We run unmanned indoor substations laid out for people, and need a full-size two-legged humanoid robot to carry parts and instruments there and handle them at benches.
An operator directs it from a distance, and one technician may stand beside it.

1. Volume and cost: 20 robots a year. Parts and bought units should cost no more than USD 80,000 a robot.
2. Size: 1,800 mm tall. It must pass a door opening 900 mm wide and 2,000 mm high.
3. Mass: 95 kg at most, with battery and covers.
4. Lifting: 50 kg with both arms together for some seconds, even at full stretch. It must carry 25 kg close to the body without a time limit.
5. Working heights: it takes loads from, and sets them on, surfaces 600 to 1,200 mm above the floor.
6. Walking: 1 m/s on level concrete. It must be able to stand on one foot with the 50 kg.
7. Energy: two hours' work on a charge at a mean draw of 750 W, from a 72 V supply that suits our chargers.
8. Tools: each wrist ends in a flange for our grippers, with a 12 mm spigot, six M3 threads on an 18 mm circle, and a 2 mm dowel hole on that circle, midway between two threads.
9. Stopping: the technician and the operator can each stop it. It then comes down under control, its drives lose power within 2 s, and its arms keep hold of the load.
10. Hoist: it works under an overhead line and must be able to hang from it with its load.
11. Sight: the operator sees the way ahead and the load in front of the body.
12. Covers: electronics and leg mechanisms are covered. The covers come off with hand tools. Sites are dry.

---

**Decisions**

1. **What 50 kg asks of the body.** Upper arm, forearm and wrist are 302, 246 and 78 mm long, so a flange reaches 626 mm from the shoulder.
   - Lift at full stretch: 25 kg × 9.81 × 0.626 m = 154 N m, and with about 22 N m for the arm itself, 176 N m at the shoulder. The elbow needs 25 × 9.81 × 0.324 = 79 N m, or about 85 with the forearm.
   - Steady carry, forearms level: 12.5 × 9.81 × 0.324 = 40 N m, or about 46 at the elbow.
   - One foot, loaded at the sole's rear edge, 148 mm behind the ankle: 145 kg × 9.81 × 0.148 = 211 N m.

2. **Twenty-seven axes from one hollow joint.** Six axes a leg, seven an arm and one at the waist give the motion. A different bought actuator at each joint would dictate the frame around it and add a supplier's margin each time. I use one module layout in seven sizes for 25 axes: frameless motor, hollow shaft, reducer with its own output bearing, driver board and two encoders. The waist shares the shoulder's motor, and the hip yaw the ankle's. Only the last wrist axis is a bought actuator, whose output matches the gripper flange. Without a brake, a load off its centre would turn there after a stop. I therefore take it with a spring-applied one, which makes it 12 mm longer: 1 N m through its 36:1 gear holds 36 N m, its peak.

3. **Fast gears in the legs, holding gears in the arms.** A hip at 450 deg/s through 160:1 would need 12,000 rpm from its motor. A 24:1 planetary needs 1,800, and 19 N m × 24 gives 430 N m after losses. The arms move at 120 to 180 deg/s, so strain wave gears suit them:

   | Axis | Rated / peak, N m | Lift needs, N m | Brake through gear, N m |
   |---|---|---|---|
   | Shoulder | 87 / 229 | 176 | 2 × 160 = 320 |
   | Elbow | 52 / 120 | 85 | 1 × 160 = 160 |
   | Wrist pitch | 16 / 37 | 21 | 1 × 100 = 100 |

4. **Hips that fold past themselves.** The order is roll, yaw, pitch. The two 144 mm roll modules stand side by side on the pelvis plate, 152 mm apart, which leaves 8 mm between them. On one foot, trunk, arms and load (103 kg) hang 76 mm inside the loaded leg's roll axis, and the free leg (about 21 kg) 212 mm: 9.81 × (103 × 0.076 + 21 × 0.212) = 120 N m, on a roll drive rated at 145. Peak roll and pitch together tilt the yaw bearing with √(430² + 430²) = 608 N m. That load sizes the bearing, not the yaw torque, so the yaw gets a 96 mm reducer ring where the ankle's is 84.

5. **Knee motor at mid-thigh.** A module on the knee axis is simplest, but puts 2.8 kg of motor and reducer 372 mm below the hip and a 144 mm drum at the knee. At 192 mm down, its inertia about the hip falls to (192/372)² = 27%. A crank, a link and a 46 mm lever form a parallelogram. The lever stands 21° from the link with the knee straight and 151° at the full 130° bend, so it never reaches dead centre. The drive's peak then puts 430 / (0.046 × sin 21°) = 26 kN in the link. A full squat with 50 kg, estimated at 178 N m a knee, puts in 8 kN. The link runs between two ears of the shank, and these between two cheeks of the thigh, so both lever pin and knee axle are held at both ends.

6. **Two ankle motors that share each axis.** One 120 N m drive on the pitch axis falls short of the 211 needed, and a hip-size module at the ankle would be heavy where it swings most. Two ankle modules sit in the shank and work rods on the heel. Moving together they pitch the foot with 226 N m; opposed, they roll it with 211. Each rod carries 120 / 0.046 = 2.6 kN with the foot level, and 3.2 kN at 35° of pitch. The long one, 10 mm thick and 313 mm between balls, buckles near 10 kN. A steel cross joins shank and foot, and a six-axis sensor under it reads the floor.

7. **A waist that turns without twisting its cables.** Both arms at full stretch tilt the waist bearing with 2 × 176 = 352 N m, against 580 allowed. Four 6 mm² cores and one bus lead rise through the 12 mm centre tube. A loose loop outside would catch on the open waist. Instead they lie in a flat spiral of one and a half turns under the chest floor, which winds and unwinds over ±90°. Leads that cross other axes in the open get slack for the whole range.

8. **Battery, stop and hoist in the chest.** A 72 V, 22 Ah pack holds 1,584 Wh and stands on the chest floor, with computers, contactor and power board on a bent tray behind it. A button on the back and a radio stop each break both channels of a safety controller, which allows 1.5 s to crouch and then drops the contactor. Leg brakes would add mass to every swing, so I leave them out and rely on the overhead line. Two M10 lifting eyes, rated 230 kg, screw into the neck deck.

9. **Two views.** A stereo camera behind the visor tilts 25° down for the way ahead. A 170° camera in the waist bracket sees the load between the wrists.

10. **Covers that let the legs move.** A one-piece thigh shell would strike the yaw module as the thigh rises. Its inner top therefore stays on the hip, behind a seam of 118 mm radius, and the thigh reaches 103° forward. Behind the knee the shells are open for the fold.

**Making, at 20 a year**
- Module housings, shields and covers: turned 6061. Casting tools wouldn't pay at these numbers.
- Frames: milled 7075-T6. Fork corners in the thigh have a 10.5 mm radius, so that a 20 mm cutter passes.
- Knee cranks and links, ankle cranks and crosses: milled 42CrMo4. Knee and ankle pitch pins: 16MnCr5, turned, hardened and ground.
- Most shells: printed PA12, 2.5 mm thick, with M4 inserts or clearance holes, painted. No tools are needed.
- Chest front and back: vacuum-formed 2 mm ABS with 3° draft. They are the largest shells, and two simple forming tools cost less than printing that much nylon.
- Visor: printed clear resin, tinted and polished.
- Bought: reducers, motors, bearings, brakes, bushes, rod ends, battery, computers, cameras, sensors and safety units, and the load arrester, spreader bar and slings that come with each robot.

**Assembly and service**
1. Build and close each joint module on the bench.
2. Bolt the waist module into its base; add sides, cable spool, pan and pelvis block.
3. Fit the pelvis plate with both roll modules, then the hips.
4. Build each leg aside. The knee module goes in after the knee axle, with its crank pin into the link. Bring the leg to the hip's output.
5. Build chest, tray, battery, neck and head.
6. Add the arms from the shoulder outward, plug the harnesses, and fit the last covers.

Most modules come out of their mounts from behind, those in the arm sleeves from the front, and keyed plugs part their leads.

**Check against the brief**
1. Volume and cost: not costed; pieces and bought units must be priced against the USD 80,000 before release. Shared motors, one module layout, and shells that need only two forming tools serve the aim.
2. Size: met; 1,800 mm tall and 760 mm across the shoulder caps. How the line passes a door, with 200 mm over the head for bar and arrester, must be asked of the buyer.
3. Mass: missed; estimated at 106.2 kg with all covers. At that mass the one-foot case takes 227 N m, against the ankle's peak of 226. At least 11.2 kg, and whatever the gaiters, the radio link and any larger pack add, must come out of frames, housings and shells; which pieces can give it, and at what cost in strength and milling, has to be worked out.
4. Lifting: the arms meet it on peak torques, as tabled; balance is to be tested. At full stretch the common centre of mass lies some 352 N m / (145 kg × 9.81) = 247 mm ahead of the shoulders, past the soles' front edge at 159, so the hips must go back until it lies at least 88 mm nearer, in a pose still to be worked out. The steady carry takes about 46 of the elbow's 52 N m and 11.6 of the wrist pitch's 16, and holds only while the load's centre is less than 4.4 N m / 123 N = 36 mm beyond the flange axes; the buyer has yet to say where it lies in the grippers.
5. Working heights: reach met. With knee at 130° and ankle at 35° the hip stands at about 390 mm, and hanging flanges at about 395; standing, the shoulders are at 1,487. Balance with 50 kg is to be tested.
6. Walking and one-foot standing: to be tested. At 1 m/s the standing leg turns at about 67 deg/s, against 450 available. The swinging leg's speeds govern and have to be worked out. At 95 kg the ankle has just 226 N m against 211, so its real peak must be measured.
7. Energy: not shown. On the stated draw 1,584 / 750 = 2.1 h, but two hours take 95% of a new pack's nominal energy; the maker must state what is usable after ageing, or a larger pack go in. Whether the chargers suit its 84 V when full is also open.
8. Tools: met; 12 mm spigot, six M3 threads on an 18 mm circle, 2 mm hole midway between two.
9. Stopping: the controller cuts power after 1.5 s; that radio and contactor add less than 0.5 s has to be shown from their response times. Holding the load: met by a brake on every arm axis. The weakest, at the last wrist axis, holds 25 kg with its centre up to 36 N m / 245 N = 147 mm off that axis. Whether the buyer's grippers hold without power is still to be confirmed. The crouch, and the radio's range to the operator, are to be tested.
10. Hoist: met for hanging; each eye is rated 230 kg, above the 156.2 of robot and load, and the neck deck's four M5 screws bear 383 N each, where class 8.8 allows 8 kN. The slings need a spreader bar to stay off the helmet, and a limp drop onto the line is to be tested.
11. Sight: missed so far, as the model has no radio link for pictures and commands. One must be added, and both views tested on site.
12. Covers: met for the electronics, missed in part for the legs. The hip yaw blocks and the leads at the hips lie open, and so do the shells behind the knees. Fabric gaiters, screwed on, must close these gaps; their cut and fixing points have to be worked out, and their fold over the legs' full range is to be tested. The backs of the roll modules stay bare: their own aluminium covers enclose them and shed their boards' heat. Socket screws hold the shells, so hex keys take them off.

Trade-offs I accept: a full squat with 50 kg exceeds the knee's lasting 145 N m, so it is for seconds only. The legs go limp after a stop, so each robot comes with a self-retracting load arrester for at least 106.2 + 50 = 156.2 kg, which hangs between line and spreader bar: it pays out in the crouch and locks in a fall; for hoisting, a sling bridges it, as a slow pull only pays it out. How far the robot drops first, and the jolt on the eyes, are to be worked out from the arrester's data, then tested. The controller keeps the thigh cover off the yaw block when the leg is turned out, and limits ankle roll to 3° at the ends of pitch. Thigh and shank frames at the knee drive's peak, estimated at 340 MPa against a yield of 503, are to be tested.

The model that follows doesn't yet have the gaiters, the lighter pieces or the radio link. All three hold up its release.

design.py (build123d, millimetres) builds the pieces and their assembly, and ends with product, the parts list, where each made piece names the folder of its shop programs. Its other words: bodies: what moves as one, the first standing still; joins: how the copies of a body hold; joints: a tree, each at 0 in the pose drawn; loops: pins that close a linkage; couples: gears, screws, belts and cables; cables: drawn only; order: each copy with the way it comes from, and how far; show: about six seconds of the product at work; yearly: how many are made in a year; spec: the ratings, loads, sizes and flows of such a product; drives: what moves each axis; tools: tool points with their payload; balances: it walks, flies, swims or balances. Part 1 of 5:

FILE: design.py
import math
from bisect import bisect
from functools import cache
from itertools import accumulate
from types import SimpleNamespace

from build123d import *


# ---- Skeleton. The robot faces -y; sizes are those of its left side (+x), and the right side mirrors them.
HEIGHT = 1800
LEG_X, HIP_Y, ANKLE_Z = 136, -10, 85
THIGH_LENGTH, SHANK_LENGTH, ANKLE_AHEAD = 372, 400, 15
HIP_POSE = 7
HIP_Z = ANKLE_Z + SHANK_LENGTH + THIGH_LENGTH * math.cos(math.radians(HIP_POSE))
ROLL_X, ROLL_Z, YAW_X = 76, 996, 88
WAIST_Z = 1072  # face of the waist's output
SHOULDER_X, SHOULDER_Z = 300, 1487
UPPER_ARM_LENGTH, ELBOW_AHEAD, FOREARM_LENGTH, WRIST_LENGTH = 302, 10, 246, 78
SHOULDER_POSE, ELBOW_POSE = 10, 39

# ---- Fits
PILOT_PLAY, PRESS, GLUE_GAP = 0.05, 0.04, 0.06
DOWEL_FIT = 0.03  # a dowel's hole is reamed so much under where it sits fast, and over where it slides
LEAD_IN, PILOT_LEAD_IN = 0.5, 0.3
WALL, SEAM, INSERT_L = 2.5, 0.3, 6  # shells: their wall, half the gap at a seam, and the length of their M4 inserts

# Frames whose z points the way that they are named
UP = Location()
DOWN = Rot(180, 0, 0)
OUT = Plane.YZ.location
IN = Plane(origin=(0, 0, 0), x_dir=(0, -1, 0), z_dir=(-1, 0, 0)).location
FRONT = Plane.XZ.location
BACK = Plane(origin=(0, 0, 0), x_dir=(-1, 0, 0), z_dir=(0, 1, 0)).location
ON_BASE = (Align.CENTER, Align.CENTER, Align.MIN)
CUT = Mode.SUBTRACT

# Metric screws: pitch, clearance hole, counterbore, head across (ISO 4762), key
METRIC = {2.5: (0.45, 2.9, 5.2, 4.5, 2), 3: (0.5, 3.4, 6.2, 5.5, 2.5), 4: (0.7, 4.5, 7.5, 7, 3), 5: (0.8, 5.5, 9, 8.5, 4), 6: (1, 6.6, 10.5, 10, 5), 8: (1.25, 9, 13.5, 13, 6), 10: (1.5, 11, 17, 16, 8)}
SCREW_LENGTHS = (5, 6, 8, 10, 12, 14, 16, 20, 22, 25, 30, 35, 40, 45, 50, 55, 60)


# ---- Features that many pieces use
def lift(z):
    return Pos(0, 0, z)


def circle_of(count, across, start=None):
    """Places on a bolt circle, symmetric about the y axis."""
    start = 90 + 180 / count if start is None else start
    return [Pos(across / 2 * math.cos(a), across / 2 * math.sin(a)) for a in (math.radians(start + 360 * k / count) for k in range(count))]


def grid_of(xs, ys):
    return [Pos(x, y) for x in xs for y in ys]


def eased(points):
    """A polygon of (a, b) or (a, b, chamfer) corners, with the chamfers cut."""
    out = []
    for k, (a, b, *edge) in enumerate(points):
        if not edge:
            out.append((a, b))
            continue
        for p, q, *_ in (points[k - 1], points[(k + 1) % len(points)]):
            run = math.hypot(p - a, q - b)
            out.append((a + (p - a) * edge[0] / run, b + (q - b) * edge[0] / run))
    return out


def turned(*points, mode=Mode.ADD):
    """Revolves a profile of (diameter, z) or (diameter, z, chamfer) corners about z."""
    with BuildSketch(Plane.XZ) as profile:
        with BuildLine():
            Polyline(*eased([(d / 2, *rest) for d, *rest in points]), close=True)
        make_face()
    revolve(profile.sketch, Axis.Z, mode=mode)


def tube(outside, inside, z0, z1, mode=Mode.ADD):
    turned((inside, z0), (outside, z0), (outside, z1), (inside, z1), mode=mode)


def bore(d, z0, z1, spots=(UP,), mode=CUT):
    with Locations(*[spot * lift(min(z0, z1)) for spot in spots]):
        Cylinder(d / 2, abs(z1 - z0), align=ON_BASE, mode=mode)


def boss(d, z0, z1, spots=(UP,)):
    bore(d, z0, z1, spots, Mode.ADD)


def lead_in(d, mouths, size=LEAD_IN):
    """Chamfers the mouths of bores; each mouth's z points into its bore."""
    with Locations(*mouths):
        Cone(d / 2 + size, d / 2 - size, 2 * size, align=ON_BASE, mode=CUT)


def block(x0, x1, y0, y1, z0, z1, mode=Mode.ADD):
    with Locations(((x0 + x1) / 2, (y0 + y1) / 2, (z0 + z1) / 2)):
        Box(abs(x1 - x0), abs(y1 - y0), abs(z1 - z0), mode=mode)


def belt(circles):
    """The outline of a belt laid anticlockwise round circles (x, y, r): r is negative where it runs in a hollow, 0 at a sharp corner."""
    runs = []
    for (x0, y0, r0), (x1, y1, r1) in zip(circles, [*circles[1:], circles[0]]):
        way = math.atan2(y1 - y0, x1 - x0) - math.asin((r1 - r0) / math.hypot(x1 - x0, y1 - y0))
        along, right = Vector(math.cos(way), math.sin(way)), Vector(math.sin(way), -math.cos(way))
        runs.append((Vector(x0, y0) + right * r0, Vector(x1, y1) + right * r1, along))
    edges = []
    for (start, end, along), (onward, *_) in zip(runs, [*runs[1:], runs[0]]):
        edges.append(Edge.make_line(start, end))
        if (onward - end).length > 1e-6:
            edges.append(Edge.make_tangent_arc(end, along, onward))
    return Face(Wire(edges))


def outline(corners):
    """A polygon of corners (x, y, radius), each rounded to its radius."""
    edges, marks = [], []
    for k, (x, y, r) in enumerate(corners):
        here = Vector(x, y)
        back, on = ((Vector(*corners[j % len(corners)][:2]) - here).normalized() for j in (k - 1, k + 1))
        run = r / math.tan(math.radians(back.get_angle(on)) / 2)
        marks.append((here + back * run, here + on * run, -back))
    for (start, end, along), (onward, *_) in zip(marks, [*marks[1:], marks[0]]):
        if (end - start).length > 1e-6:
            edges.append(Edge.make_tangent_arc(start, along, end))
        if (onward - end).length > 1e-6:
            edges.append(Edge.make_line(end, onward))
    return Face(Wire(edges))


def rounded_box(x0, x1, y0, y1, r):
    return outline([(x0, y0, r), (x1, y0, r), (x1, y1, r), (x0, y1, r)])


def both(half):
    """The corners or circles of the +x half, followed by their mirror images."""
    return [*half, *[(-x, *rest) for x, *rest in reversed(half) if x]]


def slab(sketch, z0, z1, at=UP, mode=Mode.ADD):
    """Extrudes a sketch between two heights of the frame `at`."""
    extrude(sketch.moved(at * lift(z0)), z1 - z0, dir=Plane(at).z_dir, mode=mode)


def pocket(sketch, z0, z1, at=UP):
    slab(sketch, z0, z1, at, CUT)


def mirrored(left):
    with BuildPart() as right:
        add(mirror(left, Plane.YZ, mode=Mode.PRIVATE))
    return right.part


class Bolts:
    """A row of equal screws. Each spot lies in the joint's face, with z toward the head, which bears `grip` above it."""

    def __init__(self, m, spots, grip, bite=None, head="Cap"):
        self.m, self.spots, self.grip, self.head = m, list(spots), grip, head
        self.length = next(n for n in SCREW_LENGTHS if n >= grip + (bite or 1.5 * m) - 1e-6)
        self.bite = self.length - grip

    def within(self, piece):
        return [piece.inverse() * spot for spot in self.spots]

    def tap(self, piece=UP, through=None):
        """Tapped holes in the piece that stands at the frame `piece`: through a wall, or blind with the tap drill running on."""
        pitch = METRIC[self.m][0]
        depth = through or math.ceil(self.bite + 1.5 * pitch)
        bore(self.m, 0, -depth, self.within(piece))
        if not through:
            bore(round(self.m - pitch, 2), -depth, -depth - 2 * pitch, self.within(piece))

    def insert_holes(self, piece=UP):
        bore(self.m + 1, 0, -max(self.bite + 1, INSERT_L + 1), self.within(piece))

    def clear(self, piece=UP, sink=0):
        """Clearance holes, counterbored for `sink` above the head's seat."""
        bore(METRIC[self.m][1], 0, self.grip, self.within(piece))
        if sink:
            bore(METRIC[self.m][2] + (self.head == "Button"), self.grip, self.grip + sink, self.within(piece))

    def threads(self, depth):
        return [{"male": False, "d": self.m, "pitch": METRIC[self.m][0], "from": xyz(s), "to": xyz(s * lift(-depth))} for s in self.spots]


def xyz(place):
    return [round(v, 3) + 0.0 for v in (place.position if isinstance(place, Location) else place)]


def axis_of(place, sign=1):
    return [round(v * sign, 5) + 0.0 for v in Plane(place).z_dir]


def at_all(frame, spots):
    return [frame * spot for spot in spots]


# ---- Standard parts
def make_cap_screw(m, length):
    """ISO 4762"""
    pitch, _, _, head, key = METRIC[m]
    with BuildPart() as screw:
        turned((0, -length), (m, -length, 0.6 * pitch), (m, 0), (head, 0), (head, m, m / 12), (0, m))
        with BuildSketch(Plane.XY.offset(m)):
            RegularPolygon(key / 2, 6, major_radius=False)
        extrude(amount=-0.55 * m, mode=CUT)
    return screw.part


def make_button_screw(m, length):
    """ISO 7380"""
    head, high, key = {3: (5.7, 1.65, 2), 4: (7.6, 2.2, 2.5), 5: (9.5, 2.75, 3), 6: (10.5, 3.3, 4), 8: (14, 4.4, 5)}[m]
    with BuildPart() as screw:
        turned((0, -length), (m, -length, 0.6 * METRIC[m][0]), (m, 0), (head, 0), (head, 0.15 * high), (0.85 * head, 0.55 * high), (0.55 * head, high), (0, high))
        with BuildSketch(Plane.XY.offset(high)):
            RegularPolygon(key / 2, 6, major_radius=False)
        extrude(amount=-0.6 * high, mode=CUT)
    return screw.part


def make_nut(m, flats, high):
    with BuildPart() as nut:
        with BuildSketch():
            RegularPolygon(flats / 2, 6, major_radius=False)
            Circle(m / 2, mode=CUT)
        extrude(amount=high)
    return nut.part


def make_dowel(d, length):
    """ISO 2338"""
    with BuildPart() as pin:
        turned((0, 0), (d, 0, d / 10), (d, length, d / 10), (0, length))
    return pin.part


def make_insert():
    with BuildPart() as insert:
        tube(5, 4, -INSERT_L, 0)
    return insert.part


def make_ring(outside, inside, width, edge=0):
    """A bearing ring, bush, washer or spacer, standing on z = 0."""
    with BuildPart() as ring:
        turned(*[(d, z, edge) if edge else (d, z) for d, z in ((inside, 0), (outside, 0), (outside, width), (inside, width))])
    return ring.part


def make_wave_washer():
    """Three waves, drawn at its free height, with its crests on z = 0."""
    rise = (SPRING_FREE - SPRING_T) / 2
    rims = [Edge.make_spline([Vector(d / 2, 0, rise * (math.cos(math.radians(3 * a)) - 1) - SPRING_T).rotate(Axis.Z, a) for a in range(0, 360, 10)], periodic=True) for d in (SPRING_BORE, SPRING_D)]
    with BuildPart() as washer:
        extrude(Face.make_surface_from_curves(*rims), SPRING_T, dir=(0, 0, 1))
    return washer.part


def make_flanged_bush(inside, outside, length, flange, thick):
    """The back of its flange lies on z = 0, and it goes in downward."""
    with BuildPart() as bush:
        turned((inside, thick - length), (outside, thick - length, 0.4), (outside, 0), (flange, 0), (flange, thick, 0.3), (inside, thick, 0.3))
    return bush.part


# ---- Joint modules: seven sizes of one hollow design
# In a module's frame z = 0 is its mounting face, the output points up and the motor lies below.
BEARING_BORE, BEARING_D, BEARING_W = 20, 27, 4  # 6704, and a lip seal of the same sizes
BEARING_SEAT, JOURNAL = BEARING_D + 0.02, BEARING_BORE + 0.01  # G6 and k5: the front outer ring is glued, the rear one slides
SPRING_D, SPRING_BORE, SPRING_T, SPRING_ROOM, SPRING_FREE = 26.6, 24, 0.3, 1.2, 1.6  # the wave washer behind the rear outer ring
SHAFT_BORE, HUB_BORE, ROTOR_BORE = 15, 19, 22
TUBE_D, TUBE_BORE = 14, 12
SPOOL_SEAT = 4
OUTPUT_PILOT, PILOT_HIGH = 25, 2
MOTOR_WALL, SHIELD_T, SHIELD_SPIGOT = 5, 3.5, 1.5
SEAL_HUB_D, LIP_T, COVER_FLANGE, COVER_WALL, COVER_SPIGOT = 32, 6, 2.5, 1.5, 1
BOARD_T, BOARD_BORE, BOARD_ROOM, BOARD_SCREW = 1.6, 16, 6.4, 2.5
BRAKE_D, BRAKE_SLEEVE, BRAKE_SCREWS_AT, SPACER_D, SPACER_L = 56, 4, (60, 120, 240, 300), 5, 6
TRACK_T, TRACK_GAP, TRACK_HUB = 2, 1.5, 5.4  # the encoders' magnet rings, their distance from the board, and the length of the motor's ring with its hub
OUTPUT_TRACK_D, MOTOR_TRACK_BORE, MOTOR_TRACK_D = 22, 29, 34  # the rings' magnets stand apart, so that each chip reads its own
OUTPUT_CHIP_R, MOTOR_CHIP_R = OUTPUT_TRACK_D / 2 - 0.5, MOTOR_TRACK_D / 2  # under a ring's rim its field turns in the chip's plane
TAIL_BUSH_D, TAIL_BUSH_L, TAIL_FLANGE_D, TAIL_FLANGE = 16, 4, 22, 1  # in the cover: the centre tube's second bearing
NOTCH_HALF, NOTCH_DEEP, NOTCH_R, INLET_X = 12, 12, 3.2, 6  # the leads leave by a notch in the cover's rim, which passes their plugs
SMALL_LEAD, LARGE_LEAD = 6, 8  # 1 and 2.5 mm2 cores, with the bus
OUTLET_X = 7.5  # of leads that leave along the axis, to the strain relief bushings in a sleeve or cap
RELIEF_HOLE = 12.7  # the half inch of a strain relief bushing; the leads' plugs pass it first
LEAD_SEAL, LEAD_GRIP = 0.2, 0.6  # a grommet's holes, and a clamp's or bushing's, are so much under the lead
CLAMP_HALF, CLAMP_BACK = 12, 1.7  # a clamp's half width, and its height over the lead
PLUG_D, PLUG_L, PLUG_CONTACTS = 9, 20, 8  # of a harness plug, and the length between its two leads' ends
LEAD_SLEEVE_L = 22  # makes a small lead up to the size of a large grommet and clamp
CLOCK_PIN, CLOCK_PIN_OUT = (3, 6), 3  # keeps the output flange, and with it the encoder's zero, on the reducer
CLOCK_HOLE, CLOCK_SEAT = CLOCK_PIN[0] - DOWEL_FIT, CLOCK_PIN[0] + 0.1  # the pin is fast in the flange, and slides into the reducer
PADS = {"Thermal pad": ((24, 13), Pos(14.6, 10.4) * Rot(0, 0, -45)), "Large thermal pad": ((28, 26), Pos(24, 11))}  # over each board's transistors
SUPPORT_BORE, SUPPORT_D, SUPPORT_W = 25, 37, 7  # 6805, on the cover of the shoulder size


def board_holes(d):
    return circle_of(3, d - 7, 90)


def board_wire_holes(d):
    """Where the three windings are soldered in, and where the supply comes in and goes on."""
    if d > 60:
        return ((20, 22), (27, 12), (28, 2)), ((-8.4, -40.4), (-2.8, -41), (2.8, -41), (8.4, -40.4))
    return ((10.5, 16.6), (16.3, 10.8), (18.3, 4.6)), ((-6.8, -23.4), (-2.3, -24.4), (2.3, -24.4), (6.8, -23.4))


def lead_way(d):
    """Where the windings' leads come up to a board of that diameter, between two of its screws."""
    return Rot(0, 0, -30) * Pos(d / 2 - 3.5, 0)


def brake_bolts(width, face=UP):
    return Bolts(BOARD_SCREW, [face * DOWN * circle_of(1, BRAKE_D - 7, angle)[0] for angle in BRAKE_SCREWS_AT], width - BOARD_SCREW, 4.5)


def board_bolts(width, face=UP):
    """Into the sleeves of a brake."""
    return Bolts(BOARD_SCREW, at_all(face * lift(-width - BRAKE_SLEEVE) * DOWN, board_holes(BRAKE_D)), BOARD_T, 4)


def module(name, like=None, own=(), axial=False, **sizes):
    """Works out the stations along a module's axis from its sizes. One that is `like` another shares its sizes and pieces, but for its `own`. axial: its leads leave along the axis, not sideways through a clamp."""
    m = SimpleNamespace(**{**(vars(like) if like else {}), **sizes, "name": name, "like": like, "own": own, "axial": axial})
    m.z_ring = -m.ring_w
    m.z_front = m.z_ring - m.case_w
    m.z_wall = m.z_front - MOTOR_WALL
    m.z_stator = m.z_wall - 1
    m.z_rear = m.z_stator - m.stator_l - 2
    m.z_shield = m.z_rear - SHIELD_T
    m.z_spring = m.z_shield + 1
    m.z_shoulder = m.z_spring + SPRING_ROOM + BEARING_W  # of the shaft, at the rear bearing
    m.z_board = m.z_shield - (m.brake_w + BRAKE_SLEEVE if m.brake_w else SPACER_L)
    m.z_track = m.z_board + TRACK_GAP
    m.z_end = m.z_board - BOARD_T - BOARD_ROOM - COVER_WALL
    m.lead_d = LARGE_LEAD if m.board_d > 60 else SMALL_LEAD
    m.z_inlet = m.z_board - BOARD_T - 0.2 - m.lead_d / 2
    m.z_flange = 0.5 + m.spline_w
    m.z_input = (1.5, m.z_flange - 1.5) if m.spline_w else (m.z_front + BEARING_W + 0.5, m.z_ring + 4)
    m.body_d, m.lip_pcd, m.lip_d = m.stator_d + 4, m.stator_d + 8, m.stator_d + 14
    m.flange_t = round(1.7 * m.fix[0])
    m.cup_d = m.board_d + 2 + 2 * COVER_WALL
    m.y_outlet = m.cup_d / 2 - 6.5  # of leads that leave along the axis
    m.z_mouth = m.z_end - (1 + SUPPORT_W if m.hub else TAIL_BUSH_L - TAIL_FLANGE - COVER_WALL)
    m.lid = Bolts(3, at_all(lift(m.z_rear) * DOWN, circle_of(4, m.lip_pcd)), SHIELD_T - COVER_SPIGOT + COVER_FLANGE, 4)
    m.brake = brake_bolts(m.brake_w, lift(m.z_shield)) if m.brake_w else None
    m.board = board_bolts(m.brake_w, lift(m.z_shield)) if m.brake_w else Bolts(BOARD_SCREW, at_all(lift(m.z_shield) * DOWN, board_holes(m.board_d)), SPACER_L + BOARD_T, 4)
    m.clock = Pos(0, m.drive[2] / 2, m.z_flange)
    m.clamp_at, m.clamp_r = Pos(0, m.lip_pcd / 2), m.lip_pcd / 2 + m.lead_d - 3
    m.clamp = None if m.axial else Bolts(3, [m.clamp_at * lift(m.z_rear) * DOWN], m.z_rear - m.z_inlet + m.lead_d / 2, 5.5, "Button")
    return m


# fix and drive: thread, count and circle of the screws through the reducer's case and through its output. hub: the cover carries a support bearing.
# 25 kg an arm is a lift: at arm's length it asks 176 N m of a shoulder and 85 of an elbow, under their peaks. The lasting torques carry 14 kg an arm by the body, and hold 10 kg at arm's length.
HIP = module("Hip", d=144, pilot=120, race=116, gear_d=120, ring_w=13, case_w=21, spline_w=0, flange_d=100, out=12, ratio=24, fix=(5, 8, 134, 4), drive=(6, 12, 86),
             stator_d=116, stator_l=27, gap_d=89, brake_w=0, board_d=92, hub=False, rated=145, peak=430)
ANKLE = module("Ankle", d=84, pilot=65, race=61, gear_d=66, ring_w=13, case_w=9, spline_w=0, flange_d=56, out=8, ratio=36, fix=(4, 6, 76, 2.5), drive=(5, 8, 44),
               stator_d=66, stator_l=20, gap_d=49, brake_w=0, board_d=56, hub=False, rated=40, peak=120)
SHOULDER = module("Shoulder", d=110, pilot=92, race=88, gear_d=61, ring_w=17, case_w=3, spline_w=13.5, flange_d=85, out=20, ratio=160, fix=(4, 12, 102, 4), drive=(4, 16, 77),
                  stator_d=76, stator_l=24, gap_d=48, brake_w=12, board_d=56, hub=True, rated=87, peak=229)
ELBOW = module("Elbow", axial=True, d=90, pilot=75, race=72, gear_d=49, ring_w=14, case_w=3, spline_w=11.5, flange_d=70, out=17, ratio=160, fix=(3, 12, 84, 3), drive=(3, 16, 62),
               stator_d=64, stator_l=20, gap_d=42, brake_w=8, board_d=56, hub=False, rated=52, peak=120)
WRIST = module("Wrist", d=80, pilot=65, race=62, gear_d=41, ring_w=9, case_w=2, spline_w=6.5, flange_d=60, out=10, ratio=100, fix=(3, 12, 74, 2.5), drive=(3, 12, 54),
               stator_d=60, stator_l=13, gap_d=42, brake_w=8, board_d=56, hub=False, rated=16, peak=37)
REDUCER_PARTS = ("output bearing outer ring", "output bearing inner ring", "reducer case", "reducer output", "reducer input")
# The peaks of hip roll and hip pitch together tilt the hip yaw's bearing with 610 N m; rings of this size bear about 990.
YAW = module("Yaw", ANKLE, ("housing", *REDUCER_PARTS), d=96, pilot=79, race=75, fix=(4, 12, 88, 2.5))
# Both arms' loads at arm's length tilt the waist's bearing with 352 N m; it is allowed 580.
WAIST = module("Waist", SHOULDER, ("housing", "rotor shaft", "output flange", "centre tube", "module cover", *REDUCER_PARTS), d=142, pilot=118, race=113, gear_d=81, ring_w=20, case_w=3.5, spline_w=16.5,
               flange_d=110, out=23, ratio=100, fix=(5, 12, 132, 4), drive=(5, 16, 100), hub=False, rated=90, peak=250)
MODULES = (HIP, ANKLE, SHOULDER, ELBOW, WRIST, YAW, WAIST)


def fixing(m, frame=UP, sleeved=False):
    """The screws that draw a mount, the output bearing and the reducer onto the housing."""
    size, count, pcd, under_head = m.fix
    face = m.z_front - m.flange_t * sleeved
    return Bolts(size, at_all(frame * lift(face), circle_of(count, pcd)), under_head - face, 1.3 * size)


def driving(m, frame=UP, under_head=4, bite=None):
    """The screws that draw a link and the output flange onto the output bearing's inner ring."""
    size, count, pcd = m.drive
    bolts = Bolts(size, at_all(frame * lift(0.5), circle_of(count, pcd)), m.out - 0.5 + under_head, bite or 1.1 * size)
    bolts.seat = frame * lift(m.out)
    return bolts


def mount_for(m, frame, piece, thick):
    """Cuts the pilot bore and the counterbored bolt circle of a module into the piece that holds it."""
    bore(m.pilot, 0, thick, [piece.inverse() * frame])
    lead_in(m.pilot, [piece.inverse() * frame], PILOT_LEAD_IN)
    bore(METRIC[m.fix[0]][1], 0, thick, at_all(piece.inverse() * frame, circle_of(*m.fix[1:3])))
    bore(METRIC[m.fix[0]][2], m.fix[3], thick, at_all(piece.inverse() * frame, circle_of(*m.fix[1:3])))


def hub_for(bolts, piece, thick, sink=None):
    """Cuts the pilot bore and the counterbored bolt circle of an output flange into the link that it drives."""
    bore(OUTPUT_PILOT, 0, thick, [piece.inverse() * bolts.seat])
    lead_in(OUTPUT_PILOT, [piece.inverse() * bolts.seat], PILOT_LEAD_IN)
    under_head = bolts.grip - (bolts.spots[0].inverse() * bolts.seat).position.Z
    bolts.clear(piece, thick - under_head if sink is None else sink)


def motor_room(m):
    """Corners of a housing's inside, from the rear of the stator's seat to the front face."""
    seat = m.stator_d + 0.1
    return [(seat, m.z_rear, LEAD_IN), (seat, m.z_stator), (m.stator_d - 3, m.z_stator), (m.stator_d - 3, m.z_wall), (BEARING_SEAT, m.z_wall, 0.3), (BEARING_SEAT, m.z_front - 1),
            (BEARING_D - 2, m.z_front - 1), (BEARING_D - 2, m.z_front), (BEARING_D, m.z_front), (BEARING_D, m.z_front + BEARING_W, 0.3), (SEAL_HUB_D, m.z_front + BEARING_W),
            (SEAL_HUB_D, m.z_front + 1.5), (m.gear_d - PILOT_PLAY, m.z_front + 1.5, 0.4), (m.gear_d - PILOT_PLAY, m.z_front)]


def make_housing(m, sleeved=False):
    """In a sleeved joint the screws pass through the flange, into the sleeve."""
    with BuildPart() as housing:
        turned(*motor_room(m), (m.d, m.z_front, 0.3), (m.d, m.z_front - m.flange_t), (m.body_d, m.z_front - m.flange_t), (m.body_d, m.z_rear + LIP_T), (m.lip_d, m.z_rear + LIP_T), (m.lip_d, m.z_rear, 0.3))
        if sleeved:
            fixing(m, sleeved=True).clear()
        else:
            fixing(m).tap(through=m.flange_t)
        m.lid.tap(through=LIP_T)
        if m.clamp:
            m.clamp.tap(through=LIP_T)
    return housing.part


def make_end_shield(m):
    """One spigot centres it in the housing, the other centres the cover."""
    top, spigot, pilot, rim = m.z_rear + SHIELD_SPIGOT, m.stator_d + 0.1 - PILOT_PLAY, m.cup_d - 2 * COVER_WALL - PILOT_PLAY, m.z_shield + COVER_SPIGOT
    with BuildPart() as shield:
        turned((SPRING_BORE, m.z_shield), (pilot, m.z_shield, 0.3), (pilot, rim), (m.lip_d, rim), (m.lip_d, m.z_rear), (spigot, m.z_rear), (spigot, top, 0.4), (SEAL_HUB_D, top), (SEAL_HUB_D, m.z_shoulder),
               (BEARING_SEAT, m.z_shoulder, 0.3), (BEARING_SEAT, m.z_spring), (SPRING_BORE, m.z_spring))
        m.lid.clear()
        if m.clamp:
            bore(METRIC[3][1], m.z_shield, m.z_rear, [m.clamp_at])
        (m.brake or m.board).tap(through=SHIELD_T + SHIELD_SPIGOT)
        bore(13 if m is HIP else SMALL_LEAD + 0.5, m.z_shield, top, [lead_way(m.board_d)])  # the windings' leads
    return shield.part


def shaft_seats(m):
    """The ground seats of a rotor shaft, rear to front: (diameter, from, to)."""
    hub, step = HUB_BORE + PRESS, m.z_shield - SPACER_L + TRACK_GAP + TRACK_HUB
    return (hub, m.z_track + TRACK_T + 0.5, step), (JOURNAL, step, m.z_shoulder), (JOURNAL, m.z_wall, m.z_input[0]), (hub, *m.z_input)


def make_rotor_shaft(m):
    """Hollow; the reducer's input is pressed on one end, the brake's disc and the encoder's ring on the other, up to the step. The long narrow gap to the centre tube is the labyrinth that keeps the grease in."""
    (hub, tail, step), (_, _, rear), *_ = shaft_seats(m)
    with BuildPart() as shaft:
        turned((SHAFT_BORE, tail), (hub, tail, 0.4), (hub, step), (JOURNAL, step), (JOURNAL, rear), (ROTOR_BORE - GLUE_GAP, rear, 0.3),
               (ROTOR_BORE - GLUE_GAP, m.z_wall - 3), (ROTOR_BORE + 3, m.z_wall - 3), (ROTOR_BORE + 3, m.z_wall - 1), (ROTOR_BORE, m.z_wall - 1), (ROTOR_BORE, m.z_wall), (JOURNAL, m.z_wall),
               (JOURNAL, m.z_input[0]), (hub, m.z_input[0]), (hub, m.z_input[1], 0.4), (SHAFT_BORE, m.z_input[1]))
    return shaft.part


def output_bore(m):
    """The bore of the reducer's output that centres the flange."""
    return m.gear_d + 2 if m.spline_w else m.drive[2] - 12


def make_output_flange(m):
    pilot, boss_d, seat = output_bore(m) - PILOT_PLAY, OUTPUT_PILOT - PILOT_PLAY, TUBE_D + 0.1
    back = m.z_flange - (1 if m.spline_w else 2)
    inside = [(seat, back)] if m.spline_w else [(seat, m.out - 4), (pilot - 6, m.out - 4), (pilot - 6, back)]
    with BuildPart() as flange:
        turned(*inside, (pilot, back, 0.3), (pilot, m.z_flange), (m.flange_d, m.z_flange), (m.flange_d, m.out, 0.3), (boss_d, m.out), (boss_d, m.out + PILOT_HIGH, LEAD_IN), (seat, m.out + PILOT_HIGH, 0.3))
        driving(m).clear()
        bore(CLOCK_HOLE, 0, m.out, [m.clock])
    return flange.part


def make_centre_tube(m):
    """Turns with the output and runs in the cover's bush: it guards the cables and carries the output encoder's ring. The waist's also carries the spool of the legs' cores."""
    with BuildPart() as pipe:
        tube(TUBE_D, TUBE_BORE, m.z_mouth - TAIL_FLANGE - SPOOL_SEAT * (m is WAIST), m.out + PILOT_HIGH)
    return pipe.part


def notch(m, more=0):
    return rounded_box(-NOTCH_HALF - more, NOTCH_HALF + more, m.cup_d / 2 - NOTCH_DEEP - more, m.cup_d / 2 + 2 * NOTCH_R, NOTCH_R + more)


def make_module_cover(m):
    inside, floor, face = m.cup_d - 2 * COVER_WALL, m.z_end + COVER_WALL, m.z_shield + COVER_SPIGOT
    journal, shoulder = SUPPORT_BORE - 0.03, m.z_end - 0.5
    # The support bearing finds its own place along the hub, and is glued there
    hub = [(journal, m.z_mouth, LEAD_IN), (journal, shoulder), (SUPPORT_BORE + 3, shoulder), (SUPPORT_BORE + 3, m.z_end)] if m.hub else [(TAIL_FLANGE_D, m.z_mouth), (TAIL_FLANGE_D, m.z_end)]
    with BuildPart() as cover:
        turned((TAIL_BUSH_D, m.z_mouth, 0.3), *hub, (m.cup_d, m.z_end, 1), (m.cup_d, face - COVER_FLANGE), (m.lip_d, face - COVER_FLANGE, 0.3), (m.lip_d, face), (inside, face, 0.3), (inside, floor), (TAIL_BUSH_D, floor))
        m.lid.clear()
        if m.clamp:
            bore(METRIC[3][1], face - COVER_FLANGE, face, [m.clamp_at])
        pocket(notch(m), m.z_end, m.z_board)
    return cover.part


def make_inlet_grommet(m):
    """Closes a cover's notch round two leads, which are laid in through its slits. z = 0 is the cover's end."""
    top, inlet, hole = m.z_board - m.z_end, m.z_inlet - m.z_end, m.lead_d - LEAD_SEAL
    under = 0 if m.axial else min(-0.5, inlet - hole / 2 - 1.2)
    with BuildPart() as grommet:
        slab(notch(m, PRESS), under, top)
        bore(m.cup_d + 1, under, top, mode=Mode.INTERSECT)
        with BuildPart(mode=Mode.PRIVATE) as room:
            slab(notch(m, -1.5), under + (2.5 if m.axial else 1), COVER_WALL + 2)
            bore(m.cup_d, COVER_WALL + 1, top, mode=Mode.ADD)
            bore(m.board_d + 0.6, under, top, mode=Mode.INTERSECT)
        add(room.part, mode=CUT)
        for x in (-OUTLET_X, OUTLET_X) if m.axial else (-INLET_X, INLET_X):
            if m.axial:
                bore(hole, under, top, [Pos(x, m.y_outlet)])
                block(x - 0.2, x + 0.2, 0, m.y_outlet, under, top, CUT)
            else:
                bore(hole, m.board_d / 2 - 3, m.cup_d, [Pos(x, 0, inlet) * BACK])
                block(x - 0.2, x + 0.2, 0, m.cup_d, inlet, top, CUT)
    return grommet.part


def clamp_half(m, inside, z0, z1):
    """A sector round the cover, grooved for two leads at z = 0, with the screw between them."""
    boss(2 * m.clamp_r, z0, z1, [m.clamp_at.inverse()])
    bore(2 * inside, z0, z1, [m.clamp_at.inverse()])
    slice_of(-CLAMP_HALF, CLAMP_HALF, y0=-20)
    bore(m.lead_d - LEAD_GRIP, -20, 20, [Pos(x, 0) * BACK for x in (-INLET_X, INLET_X)])
    lead_in(m.lead_d - LEAD_GRIP, [Pos(x, m.clamp_r - m.lip_pcd / 2) * FRONT for x in (-INLET_X, INLET_X)], 1.5)
    bore(METRIC[3][1], z0, z1)


def make_lead_saddle(m):
    """Stands on the cover's flange, against its wall."""
    with BuildPart() as saddle:
        clamp_half(m, m.cup_d / 2 + 0.6, 0, m.z_shield + COVER_SPIGOT - COVER_FLANGE - m.z_inlet)
    return saddle.part


def make_lead_clamp(m):
    """Drawn down on the saddle, it squeezes the leads' jackets, so that no pull or bend reaches the board."""
    high = m.lead_d / 2 + CLAMP_BACK
    with BuildPart() as clamp:
        clamp_half(m, m.lip_pcd - m.clamp_r + 0.1, -high, 0)
        block(-3.1, 3.1, -20, 20, -high, -m.lead_d / 2, CUT)  # for the screw's head
    return clamp.part


def make_strain_relief(wall):
    """Its hinged key is pressed on the lead by the hole's wall. The back of its head lies on z = 0."""
    with BuildPart() as bushing:
        turned((SMALL_LEAD + 4, -wall - 1), (RELIEF_HOLE + 0.1, -wall - 1, 0.5), (RELIEF_HOLE + 0.1, 0), (14.5, 0), (14.5, 3, 1), (SMALL_LEAD - LEAD_GRIP, 3, 0.8), (SMALL_LEAD - LEAD_GRIP, -0.3 * wall))
    return bushing.part


def make_harness_plug():
    """The mated plug and socket between two modules, as one piece about their middle"""
    half = [(0, PLUG_CONTACTS / 2), (SMALL_LEAD + 0.2, PLUG_CONTACTS / 2), (SMALL_LEAD + 0.2, PLUG_L / 2), (PLUG_D, PLUG_L / 2, 0.5)]
    with BuildPart() as plug:
        turned(*half, *[(d, -z, *edge) for d, z, *edge in reversed(half)])
    return plug.part


def make_driver_board(d):
    with BuildPart() as board:
        tube(d, BOARD_BORE, 0, BOARD_T)
        bore(2.7, 0, BOARD_T, board_holes(d))
        bore(3 if d > 60 else 1.75, 0, BOARD_T, [Pos(at) for row in board_wire_holes(d) for at in row])
    return board.part


# Bought parts of the modules, drawn in the module's frame
def make_stator(m):
    top, end = m.z_stator, m.z_stator - m.stator_l
    with BuildPart() as stator:
        turned((m.gap_d + 3, end), (m.stator_d - 3, end), (m.stator_d - 3, end + 2.5), (m.stator_d, end + 2.5), (m.stator_d, top, 0.3), (m.gap_d + 3, top), (m.gap_d + 3, top - 2), (m.gap_d, top - 2), (m.gap_d, end + 2.5), (m.gap_d + 3, end + 2.5))
    return stator.part


def make_rotor(m):
    top, end, rim = m.z_wall - 3, m.z_stator - m.stator_l + 2.5, m.gap_d - 11
    with BuildPart() as rotor:
        turned((ROTOR_BORE, top, 0.3), (m.gap_d - 1, top), (m.gap_d - 1, end), (rim, end), (rim, top - 3), (ROTOR_BORE + 5, top - 3), (ROTOR_BORE + 5, end), (ROTOR_BORE, end))
    return rotor.part


def make_motor_bearing_ring(seat, gap):
    """The outer or the inner one."""
    race, middle = (BEARING_D + BEARING_BORE) / 2 + gap, BEARING_W / 2
    with BuildPart() as ring:
        turned((seat, 0, 0.3), (race, 0), (race, middle - 1), (race + 2, middle), (race, middle + 1), (race, BEARING_W), (seat, BEARING_W, 0.3))
    return ring.part


def raceway(m, gap):
    return [(m.race + gap, m.z_ring / 2 - 2), (m.race + gap + 4, m.z_ring / 2), (m.race + gap, m.z_ring / 2 + 2)]


def make_output_bearing_outer(m):
    with BuildPart() as ring:
        turned((m.race + 0.2, m.z_ring), *raceway(m, 0.2), (m.race + 0.2, PILOT_HIGH), (m.pilot - PILOT_PLAY, PILOT_HIGH, 0.4), (m.pilot - PILOT_PLAY, 0), (m.d, 0, 0.3), (m.d, m.z_ring))
        fixing(m).clear()
    return ring.part


def clock_seat(m):
    bore(CLOCK_SEAT, -CLOCK_PIN_OUT - 0.5, 0, [m.clock])


def make_output_bearing_inner(m):
    inside = m.gear_d + 4 if m.spline_w else output_bore(m)
    with BuildPart() as ring:
        turned((inside, m.z_ring + 0.5), (m.race, m.z_ring + 0.5), *raceway(m, 0), (m.race, 0.5), (inside, 0.5, 0.3))
        driving(m).tap(through=m.ring_w)
        if not m.spline_w:
            clock_seat(m)
    return ring.part


def make_reducer_case(m):
    """The hat-shaped flexspline of a strain wave gear, or the ring gear of a planetary one."""
    cup = [(m.gear_d + 1.8, m.z_ring), (m.gear_d + 1.8, m.z_input[1]), (m.gear_d, m.z_input[1])] if m.spline_w else [(m.gear_d, m.z_ring)]
    with BuildPart() as case:
        turned((m.gear_d, m.z_front, 0.3), (m.d, m.z_front), (m.d, m.z_ring), *cup)
        fixing(m).clear()
    return case.part


def make_reducer_output(m):
    """The circular spline, or the carrier with its planets."""
    with BuildPart() as output:
        if m.spline_w:
            turned((output_bore(m), 0.5), (m.flange_d, 0.5), (m.flange_d, m.z_flange), (output_bore(m), m.z_flange, 0.3))
            driving(m).clear()
            clock_seat(m)
        else:
            hollow, sun, hub = SEAL_HUB_D + 2, HUB_BORE + 7.2, min(m.race - 1, m.gear_d - 5)
            turned((sun, m.z_input[0]), (hollow, m.z_input[0]), (hollow, m.z_front + 2), (m.gear_d - 0.2, m.z_front + 2), (m.gear_d - 0.2, m.z_ring - 0.3), (hub, m.z_ring - 0.3), (hub, m.z_ring + 0.5), (sun, m.z_ring + 0.5))
    return output.part


def make_reducer_input(m):
    """The wave generator, or the sun gear."""
    with BuildPart() as hub:
        rim, (z0, z1) = m.gear_d - 0.2 if m.spline_w else HUB_BORE + 7, m.z_input
        turned((HUB_BORE, z0, 0.3), (rim, z0), (rim, z1), (HUB_BORE, z1))
    return hub.part


def make_brake(width):
    """Spring-applied: magnet, armature and friction plate, with three tapped sleeves that the board stands on. It hangs from z = 0."""
    with BuildPart() as brake:
        turned((43, 0), (BRAKE_D, 0), (BRAKE_D, -width), (26, -width), (26, -3.5), (43, -3.5))
        boss(SPACER_D, width, width + BRAKE_SLEEVE, at_all(DOWN, board_holes(BRAKE_D)))
        board_bolts(width).tap()
        brake_bolts(width).clear(sink=BOARD_SCREW)
        bore(SMALL_LEAD + 2, 0, -width, [lead_way(BRAKE_D)])
    return brake.part


def make_brake_disc(width):
    """Its hub lies between the shaft's step and the encoder's ring."""
    front = TRACK_GAP + TRACK_HUB - SPACER_L
    rear = TRACK_GAP + TRACK_HUB - BRAKE_SLEEVE - width
    with BuildPart() as disc:
        turned((HUB_BORE, front, 0.3), (23, front), (23, -0.3), (42, -0.3), (42, -3.3), (24, -3.3), (24, rear), (HUB_BORE, rear))
    return disc.part


def make_thermal_pad(name):
    """Drawn as it is squeezed between the board and the cover."""
    with BuildPart() as pad:
        Box(*PADS[name][0], BOARD_ROOM, align=ON_BASE)
    return pad.part


def make_cap_plug(hole, lip, length):
    """Its lip lies on z = 0."""
    with BuildPart() as plug:
        turned((0, -length), (hole + 0.1, -length, 0.3), (hole + 0.1, 0), (lip, 0), (lip, 0.8, 0.4), (0, 0.8))
    return plug.part


def make_plug(hole, length):
    """Its end lies flush on z = 0."""
    with BuildPart() as plug:
        turned((0, -length), (hole + 0.1, -length, LEAD_IN), (hole + 0.1, 0), (0, 0))
    return plug.part


def make_motor_encoder_ring():
    with BuildPart() as ring:
        turned((HUB_BORE, TRACK_T + 0.5), (HUB_BORE, TRACK_HUB, 0.3), (23, TRACK_HUB), (23, TRACK_T + 2), (25, TRACK_T + 2), (25, TRACK_T),
               (MOTOR_TRACK_D, TRACK_T), (MOTOR_TRACK_D, 0), (MOTOR_TRACK_BORE, 0), (MOTOR_TRACK_BORE, TRACK_T / 2), (23, TRACK_T / 2), (23, TRACK_T + 0.5))
    return ring.part


# ---- Frames of the axes, left side
THIGH = Pos(LEG_X, HIP_Y, HIP_Z) * Rot(-HIP_POSE, 0, 0)
KNEE = Pos((THIGH * lift(-THIGH_LENGTH)).position)
KNEE_Y, KNEE_Z = KNEE.position.Y, KNEE.position.Z
ANKLE_AT = KNEE * Pos(0, -ANKLE_AHEAD, -SHANK_LENGTH)
LEG = Pos(LEG_X, 0, 0)
ARM = Pos(SHOULDER_X, 0, SHOULDER_Z) * Rot(SHOULDER_POSE, 0, 0)
ELBOW_AT = ARM * Pos(0, -ELBOW_AHEAD, -UPPER_ARM_LENGTH)
FOREARM = ELBOW_AT * Rot(-ELBOW_POSE, 0, 0)
WRIST_AT = FOREARM * lift(-FOREARM_LENGTH)
HAND_AT = WRIST_AT * lift(-WRIST_LENGTH)

# ---- The skin: smooth bodies lofted through rows
UPRIGHT = Plane(origin=(0, 0, 0), x_dir=(0, 0, 1), z_dir=(0, 1, 0))  # rows are (z, x0, x1, y0, y1, fullness behind and in front, y of the widest line)
REARWARD = Plane(origin=(0, 0, 0), x_dir=(0, 1, 0), z_dir=(1, 0, 0))  # rows are (y, z0, z1, x0, x1, fullness, x of the highest line)


def section(x, y0, y1, z0, z1, n, mid, slope):
    """The outline across X at x. n: 2 an ellipse, 3 full, 6 nearly square. Both halves lean in from mid by slope, the draft."""
    y, half, edges = (y0 + y1) / 2, (y1 - y0) / 2, []
    for high, power in zip((z1 - mid, z0 - mid), n):
        lean = min(slope * abs(high), 0.6 * half)
        turns = [k * math.pi / 400 for k in range(401)]
        rise = [abs(math.sin(t)) ** (2 / power) if 0 < k < 400 else 0 for k, t in enumerate(turns)]
        fine = [Vector(x, y + (half - lean * r) * math.copysign(abs(math.cos(t)) ** (2 / power), math.cos(t)), mid + high * r) for t, r in zip(turns, rise)]
        run = [0, *accumulate((b - a).length for a, b in zip(fine, fine[1:]))]
        spots = [(bisect(run, s := run[-1] * k / 12) - 1, s) for k in range(1, 12)]
        points = [fine[0], *(fine[i] + (fine[i + 1] - fine[i]) * ((s - run[i]) / (run[i + 1] - run[i])) for i, s in spots), fine[-1]]
        ways = [Vector(0, -lean, way * high).normalized() * (run[-1] / 12) for way in (1, -1)]
        edges.append(Edge.make_spline(points, ways, parameters=list(range(13)), scale=False))
    return Wire(edges)


def closing(row, depth, how):
    """Rows that close an end over depth, as a "dome" or "flat" with an edge of that radius."""
    x, y0, y1, z0, z1, behind, ahead, mid = row
    y, out = (y0 + y1) / 2, []
    for f in (0.12, 0.2, 0.3, 0.4, 0.5, 0.6, 0.7, 0.8, 0.87, 0.93, 0.97, 0.99, 1):
        k, edge = (f, 0) if how == "dome" else (1, abs(depth) * (1 - f))
        out.append((x + depth * (1 - math.sqrt(1 - f * f)), y + (y0 - y) * k + edge, y + (y1 - y) * k - edge, mid + (z0 - mid) * k + edge, mid + (z1 - mid) * k - edge, behind, ahead, mid))
    return out


def even(rows, count):
    """Rows at even steps, on curves that pass through the given ones and never overshoot them."""
    steps = [math.hypot(b[0] - a[0], max(abs(v - u) for u, v in zip(a[1:5], b[1:5]))) for a, b in zip(rows, rows[1:])]
    rates = [[(v - u) / h for u, v in zip(a, b)] for a, b, h in zip(rows, rows[1:], steps)]
    slopes = [rates[0], *([2 * p * q / (p + q) if p * q > 0 else 0 for p, q in zip(a, b)] for a, b in zip(rates, rates[1:])), rates[-1]]
    out = []
    for i in range(count):
        s, k = i * sum(steps) / (count - 1), 0
        while k < len(steps) - 1 and s > steps[k]:
            s, k = s - steps[k], k + 1
        t, h = s / steps[k], steps[k]
        out.append([(1 + 2 * t) * (1 - t) ** 2 * a + t * (1 - t) ** 2 * h * p + t * t * (3 - 2 * t) * b + t * t * (t - 1) * h * q for a, b, p, q in zip(rows[k], rows[k + 1], slopes[k], slopes[k + 1])])
    return out


@cache
def body(rows, wall=0.0, start=None, end=None, draft=0.0, rearward=False, count=16, pulled=0):
    """A smooth solid through rows; with a wall, the room inside it, which runs past an open end. start, end: (depth, "dome" or "flat").
    pulled: 1 or -1 leans both ends in toward +y or -y, so that this half leaves a forming tool."""
    if wall:
        slope = lambda k, i: (rows[min(k + 1, len(rows) - 1)][i] - rows[max(k - 1, 0)][i]) / (rows[min(k + 1, len(rows) - 1)][0] - rows[max(k - 1, 0)][0])
        rows = [(r[0], *(r[i] + wall * math.hypot(1, slope(k, i)) * (1 if i % 2 else -1) for i in range(1, 5)), *r[5:]) for k, r in enumerate(rows)]
    for way, how in ((1, start), (-1, end)):
        first, *rest = rows[::way]
        first = (first[0] + way * (wall if how else -bool(wall)), *first[1:])
        rows = ((closing(first, way * max(how[0] - wall, 1), how[1]) if how else [first]) + rest)[::way]
    middle, half = (rows[0][0] + rows[-1][0]) / 2, (rows[-1][0] - rows[0][0]) / 2
    lean = lambda x: Pos(x, 0, 0) * Rot(0, -pulled * draft * max(-1, min(1, 1.5 * (x - middle) / half)), 0)
    return Solid.make_loft([(REARWARD if rearward else UPRIGHT).location * lean(r[0]) * section(0, *r[1:5], r[5:7], r[7], math.tan(math.radians(draft))) for r in even(rows, count)])


@cache
def hull(rows, radii, wall=0.0, count=10):
    """A creased solid through rows (z, x, y, x, y, ...) of corners, each rounded to its radius; with a wall, the room inside."""
    wires = []
    for k, (z, *flat) in enumerate(even(rows, count)):
        points = [Vector(x, y) for x, y in zip(flat[::2], flat[1::2])]
        corners = []
        for before, here, after, r in zip([points[-1], *points], points, [*points[1:], points[0]], radii):
            a, b = (before - here).normalized(), (after - here).normalized()
            inward = here + (a + b).normalized() * (wall / math.sin(math.radians(a.get_angle(b)) / 2))
            corners.append((inward.X, inward.Y, r - wall))
        wires.append(outline(corners).outer_wire().moved(lift(z + bool(wall) * ((k == count - 1) - (k == 0)))))
    return Solid.make_loft(wires)


# The skin, section by section
def across(rows):
    """Rows of a body that is symmetric about x = 0, from (z, half width, y0, y1, fullness behind, in front, y of the widest line)."""
    return tuple((z, -a, a, *rest) for z, a, *rest in rows)


def facets(rows):
    """Rows of a symmetric hull, from (z, half width in front, y of the front, half width, y of the back)."""
    return tuple((z, -f, front, f, front, a, front + 33, a + 0.5, back, -a - 0.5, back, -a, front + 33) for z, f, front, a, back in rows)


HEAD = across(((1592, 44, -112, 18, 2.6, 2.8, -38), (1612, 58, -119, 38, 2.6, 2.8, -34), (1645, 70, -122, 56, 2.6, 2.9, -26), (1680, 77, -124, 66, 2.6, 3, -17), (HEIGHT, 81, -124, 70, 2.6, 3, -10)))
HEAD_TOP, CHEEK_X = (92, "dome"), 74
CHEEK_PANEL, CHEEK_PROUD = [(-140, 1598, 0), (20, 1598, 0), (20, 1752, 30), (-48, 1764, 20), (-70, 1734, 0), (-140, 1734, 0)], 1.5  # seen from the side: cheeks and chin stand round the visor as a rim
VISOR = [(-140, 1602, 0), (-92, 1602, 16), (-91, 1665, 200), (-95, 1704, 60), (-84, 1736, 6), (-112, 1746, 60), (-140, 1764, 0)]  # seen from the side, so that its edge stands square to the cheeks
VISOR_LAP, VISOR_LIP = 3, 2  # it is glued on a lip inside the helmet

CHEST = across(((1160, 176, -88, 100, 4.2, 4.2, 0), (1215, 181, -112, 120, 4.2, 4.2, 0), (1265, 184, -129, 128, 4.2, 4.2, 0), (1340, 188, -134, 130, 4.2, 4.2, 0), (1420, 192, -133, 130, 4.2, 4.2, 0), (1562, 191, -124, 124, 4.2, 4.2, 0)))
CHEST_TOP, CHEST_DRAFT, CHEST_WALL = (68, "flat"), 3, 2
BREASTBONE = across(((1252, 76, -168, -116, 2, 2, -142), (1400, 82, -176, -122, 2, 2, -149), (1490, 82, -188, -134, 2, 2, -161)))  # the scoop down the chest
BELLY = across(((1096, 126, -95, -39, 3, 4, -67), (1150, 130, -102, -35, 3, 4, -67), (1199, 130, -102, -35, 3, 4, -67)))
BELLY_SHAPE = both([(50, 1103, 8), (66, 1140, 10), (122, 1143, 4), (84, 1203, 6)])
PELVIS = across(((975, 168, -96, 134, 3, 3, 0), (997, 178, -103, 140, 3, 3, 0), (1013, 180, -105, 141, 3, 3, 0), (1030, 170, -103, 140, 3, 3, 0), (1076, 156, -99, 134, 3, 3, 0)))
PELVIS_TOP = (26, "flat")
DIP_R = 320  # the dip in the pelvis cover's upper front edge
DIP_AT = Pos(0, -85, 1061) * Rot(-45, 0, 0) * Pos(0, -DIP_R)
PELVIS_HEM = both([(230, 960, 0), (230, 1012, 0), (125, 1008, 120), (55, 981, 120)])
# In the frame of the upper arm
DOME = ((-76, -75, 90, -74, 70, 2.3, 2.3, 2), (-18, -79, 100, -79, 78, 2.3, 2.3, 4), (12, -80, 103, -80, 80, 2.3, 2.3, 5), (42, -79, 100, -79, 78, 2.3, 2.3, 4), (100, -75, 90, -74, 70, 2.3, 2.3, 2))
DOME_END = (33, "flat")
# Corners: front ridge, outer crease, outer flank, rear outer, rear, rear inner, inner flank, inner crease
THIGH_SKIN = ((495, 128, -119, 185, -114, 190, -66, 183, -22, 134, -8, 86, -22, 80, -66, 86, -114), (545, 128, -120, 187, -114, 193, -58, 186, -4, 132, 16, 78, -4, 68, -58, 79, -110),
              (600, 128, -120, 190, -114, 199, -45, 191, 20, 130, 44, 58, 20, 46, -45, 60, -103), (660, 127, -121, 196, -116, 207, -32, 199, 42, 128, 64, 46, 38, 38, -32, 48, -101),
              (730, 126, -120, 204, -115, 215, -22, 208, 56, 127, 76, 44, 50, 32, -22, 40, -98), (790, 126, -118, 212, -110, 221, -18, 213, 60, 126, 78, 43, 56, 30, -18, 35, -97),
              (850, 126, -115, 219, -96, 224, -14, 214, 60, 126, 79, 43, 58, 29, -14, 34, -100), (900, 126, -112, 216, -72, 220, -8, 208, 54, 126, 76, 50, 54, 40, -10, 48, -99),
              (945, 126, -104, 202, -48, 206, 0, 196, 44, 126, 70, 62, 48, 54, -8, 64, -94))
THIGH_RADII = (60, 12, 160, 24, 50, 24, 160, 12)
FACET_AT = Pos(40, -95, 0) * Rot(0, 0, -14) * FRONT  # a low diamond stands on the inner half of the front
FACET, FACET_PEAK = [(7, 772, 0), (30, 570, 0), (92, 772, 0), (9, 880, 0)], (22, 772, 9.5)
THIGH_RIM = [(10, 850, 0), (36, 850, 10), (62, 884, 40), (126, 900, 200), (205, 940, 0), (240, 940, 0), (240, 1000, 0), (10, 1000, 0)]  # seen from the front
# About the plane of the leg
SHIN = facets(((110, 41, -115, 53, -10), (200, 41, -115, 53, -9), (255, 42, -118, 57, -5), (320, 44, -126, 60, -1), (385, 44, -136, 61, -1), (440, 45, -144, 62, -4), (515, 44, -149, 59, -20)))
SHIN_RADII = (20, 20, 40, 16, 16, 40)
CUFF = facets(((58, 53, -142, 61, 2), (112, 50, -136, 60, 0), (154, 43, -119, 57, -3), (200, 41.5, -116, 54, -8)))
KNEE_CAP = across(((404, 39, -158, -116, 3, 3.5, -136), (465, 43, -161, -116, 3, 4, -136), (509, 44, -162, -116, 3, 4, -136)))
SHOE = across(((6, 58, -162, 80, 2.8, 3.4, -50), (24, 66, -171, 89, 2.8, 3.4, -50), (46, 65, -167, 85, 2.8, 3.4, -50), (62, 63, -144, 75, 3, 3.4, -46), (84, 62, -118, 56, 3.2, 3.4, -40), (112, 60, -102, 28, 3.4, 3.4, -36)))


# ---- Pelvis and hips
WAIST_AT = lift(WAIST_Z + WAIST.out) * DOWN
PELVIS_AT = lift(WAIST_Z) * OUT
PLATE_Y, PLATE_T, WEB_T, SEAT_HALF, SEAT_T = 66, 11, 18, 56, 12
PELVIS_PLATE_AT = Pos(0, PLATE_Y, ROLL_Z) * FRONT
ROLL_AT = PELVIS_PLATE_AT * Pos(ROLL_X, 0)
ROLL_PLATE_AT, ROLL_PLATE_T = ROLL_AT * lift(HIP.out), 12
BARREL_TOP, BARREL_CEILING, BARREL_DEEP = 84, 77.5, 64
YAW_BLOCK_AT = Pos(YAW_X, HIP_Y, HIP_Z + BARREL_TOP + YAW.out) * DOWN
YAW_AT = YAW_BLOCK_AT * Rot(0, 0, 90)
YAW_BACK, YAW_FLAT, YAW_EAR, YAW_EAR_T, YAW_ROWS = PLATE_Y - HIP.out - ROLL_PLATE_T - HIP_Y, 50, 55.5, 10, (0, -30)
YAW_RIM, YAW_TAPER, YAW_FRONT, YAW_BLEND = YAW.d / 2 + 4, (-20, 25), 10, 40
THIGH_FACE = 3  # the thigh's inner face, from the plane of the leg
PITCH_AT = Pos(LEG_X + THIGH_FACE - HIP.out, HIP_Y, HIP_Z) * OUT
PITCH_CLOCK = -180 / HIP.fix[1]  # the module stands turned, so that its lead clamp passes behind the pelvis's web as the leg rolls in
# Forward the hip's pitch ends 3 degrees before the thigh's fairing meets the yaw module. With the leg turned out, the shells meet sooner, and the controller keeps them apart.
HIP_PITCH_RANGE = (HIP_POSE - 103, HIP_POSE + 65)
COVER_EAR = (138, 52)
CHANNELS, CHANNEL_DEEP = ((-46, -17), (-1, 14)), 5  # in both faces of the web: the legs' leads lie in them, clear of the yaw blocks

WAIST_DRIVE = driving(WAIST, WAIST_AT, SEAT_T, 10)
WAIST_DRIVE.spots = [spot for spot in WAIST_DRIVE.spots if abs(spot.position.X) > WEB_T]  # twelve of the sixteen: the others lie over the web
PELVIS_BOLTS = Bolts(8, [Pos(0, PLATE_Y - PLATE_T, ROLL_Z + z) * BACK for z in (-54, -32, 32, 54)], PLATE_T, 13)
ROLL_DRIVE = driving(HIP, ROLL_AT, 5.5)
YAW_FACE_AT = ROLL_PLATE_AT * Pos(YAW_X - ROLL_X, 0, ROLL_PLATE_T)
YAW_BOLTS = Bolts(6, at_all(YAW_FACE_AT, grid_of((-YAW_EAR, YAW_EAR), YAW_ROWS)), YAW_EAR_T, 9)
YAW_PINS, YAW_PIN = at_all(YAW_FACE_AT, grid_of((-40, 40), (-3,))), (8, 20)  # these carry the roll torque, 5.4 kN each at its peak
YAW_DRIVE = driving(YAW, YAW_AT, BARREL_TOP - BARREL_CEILING)
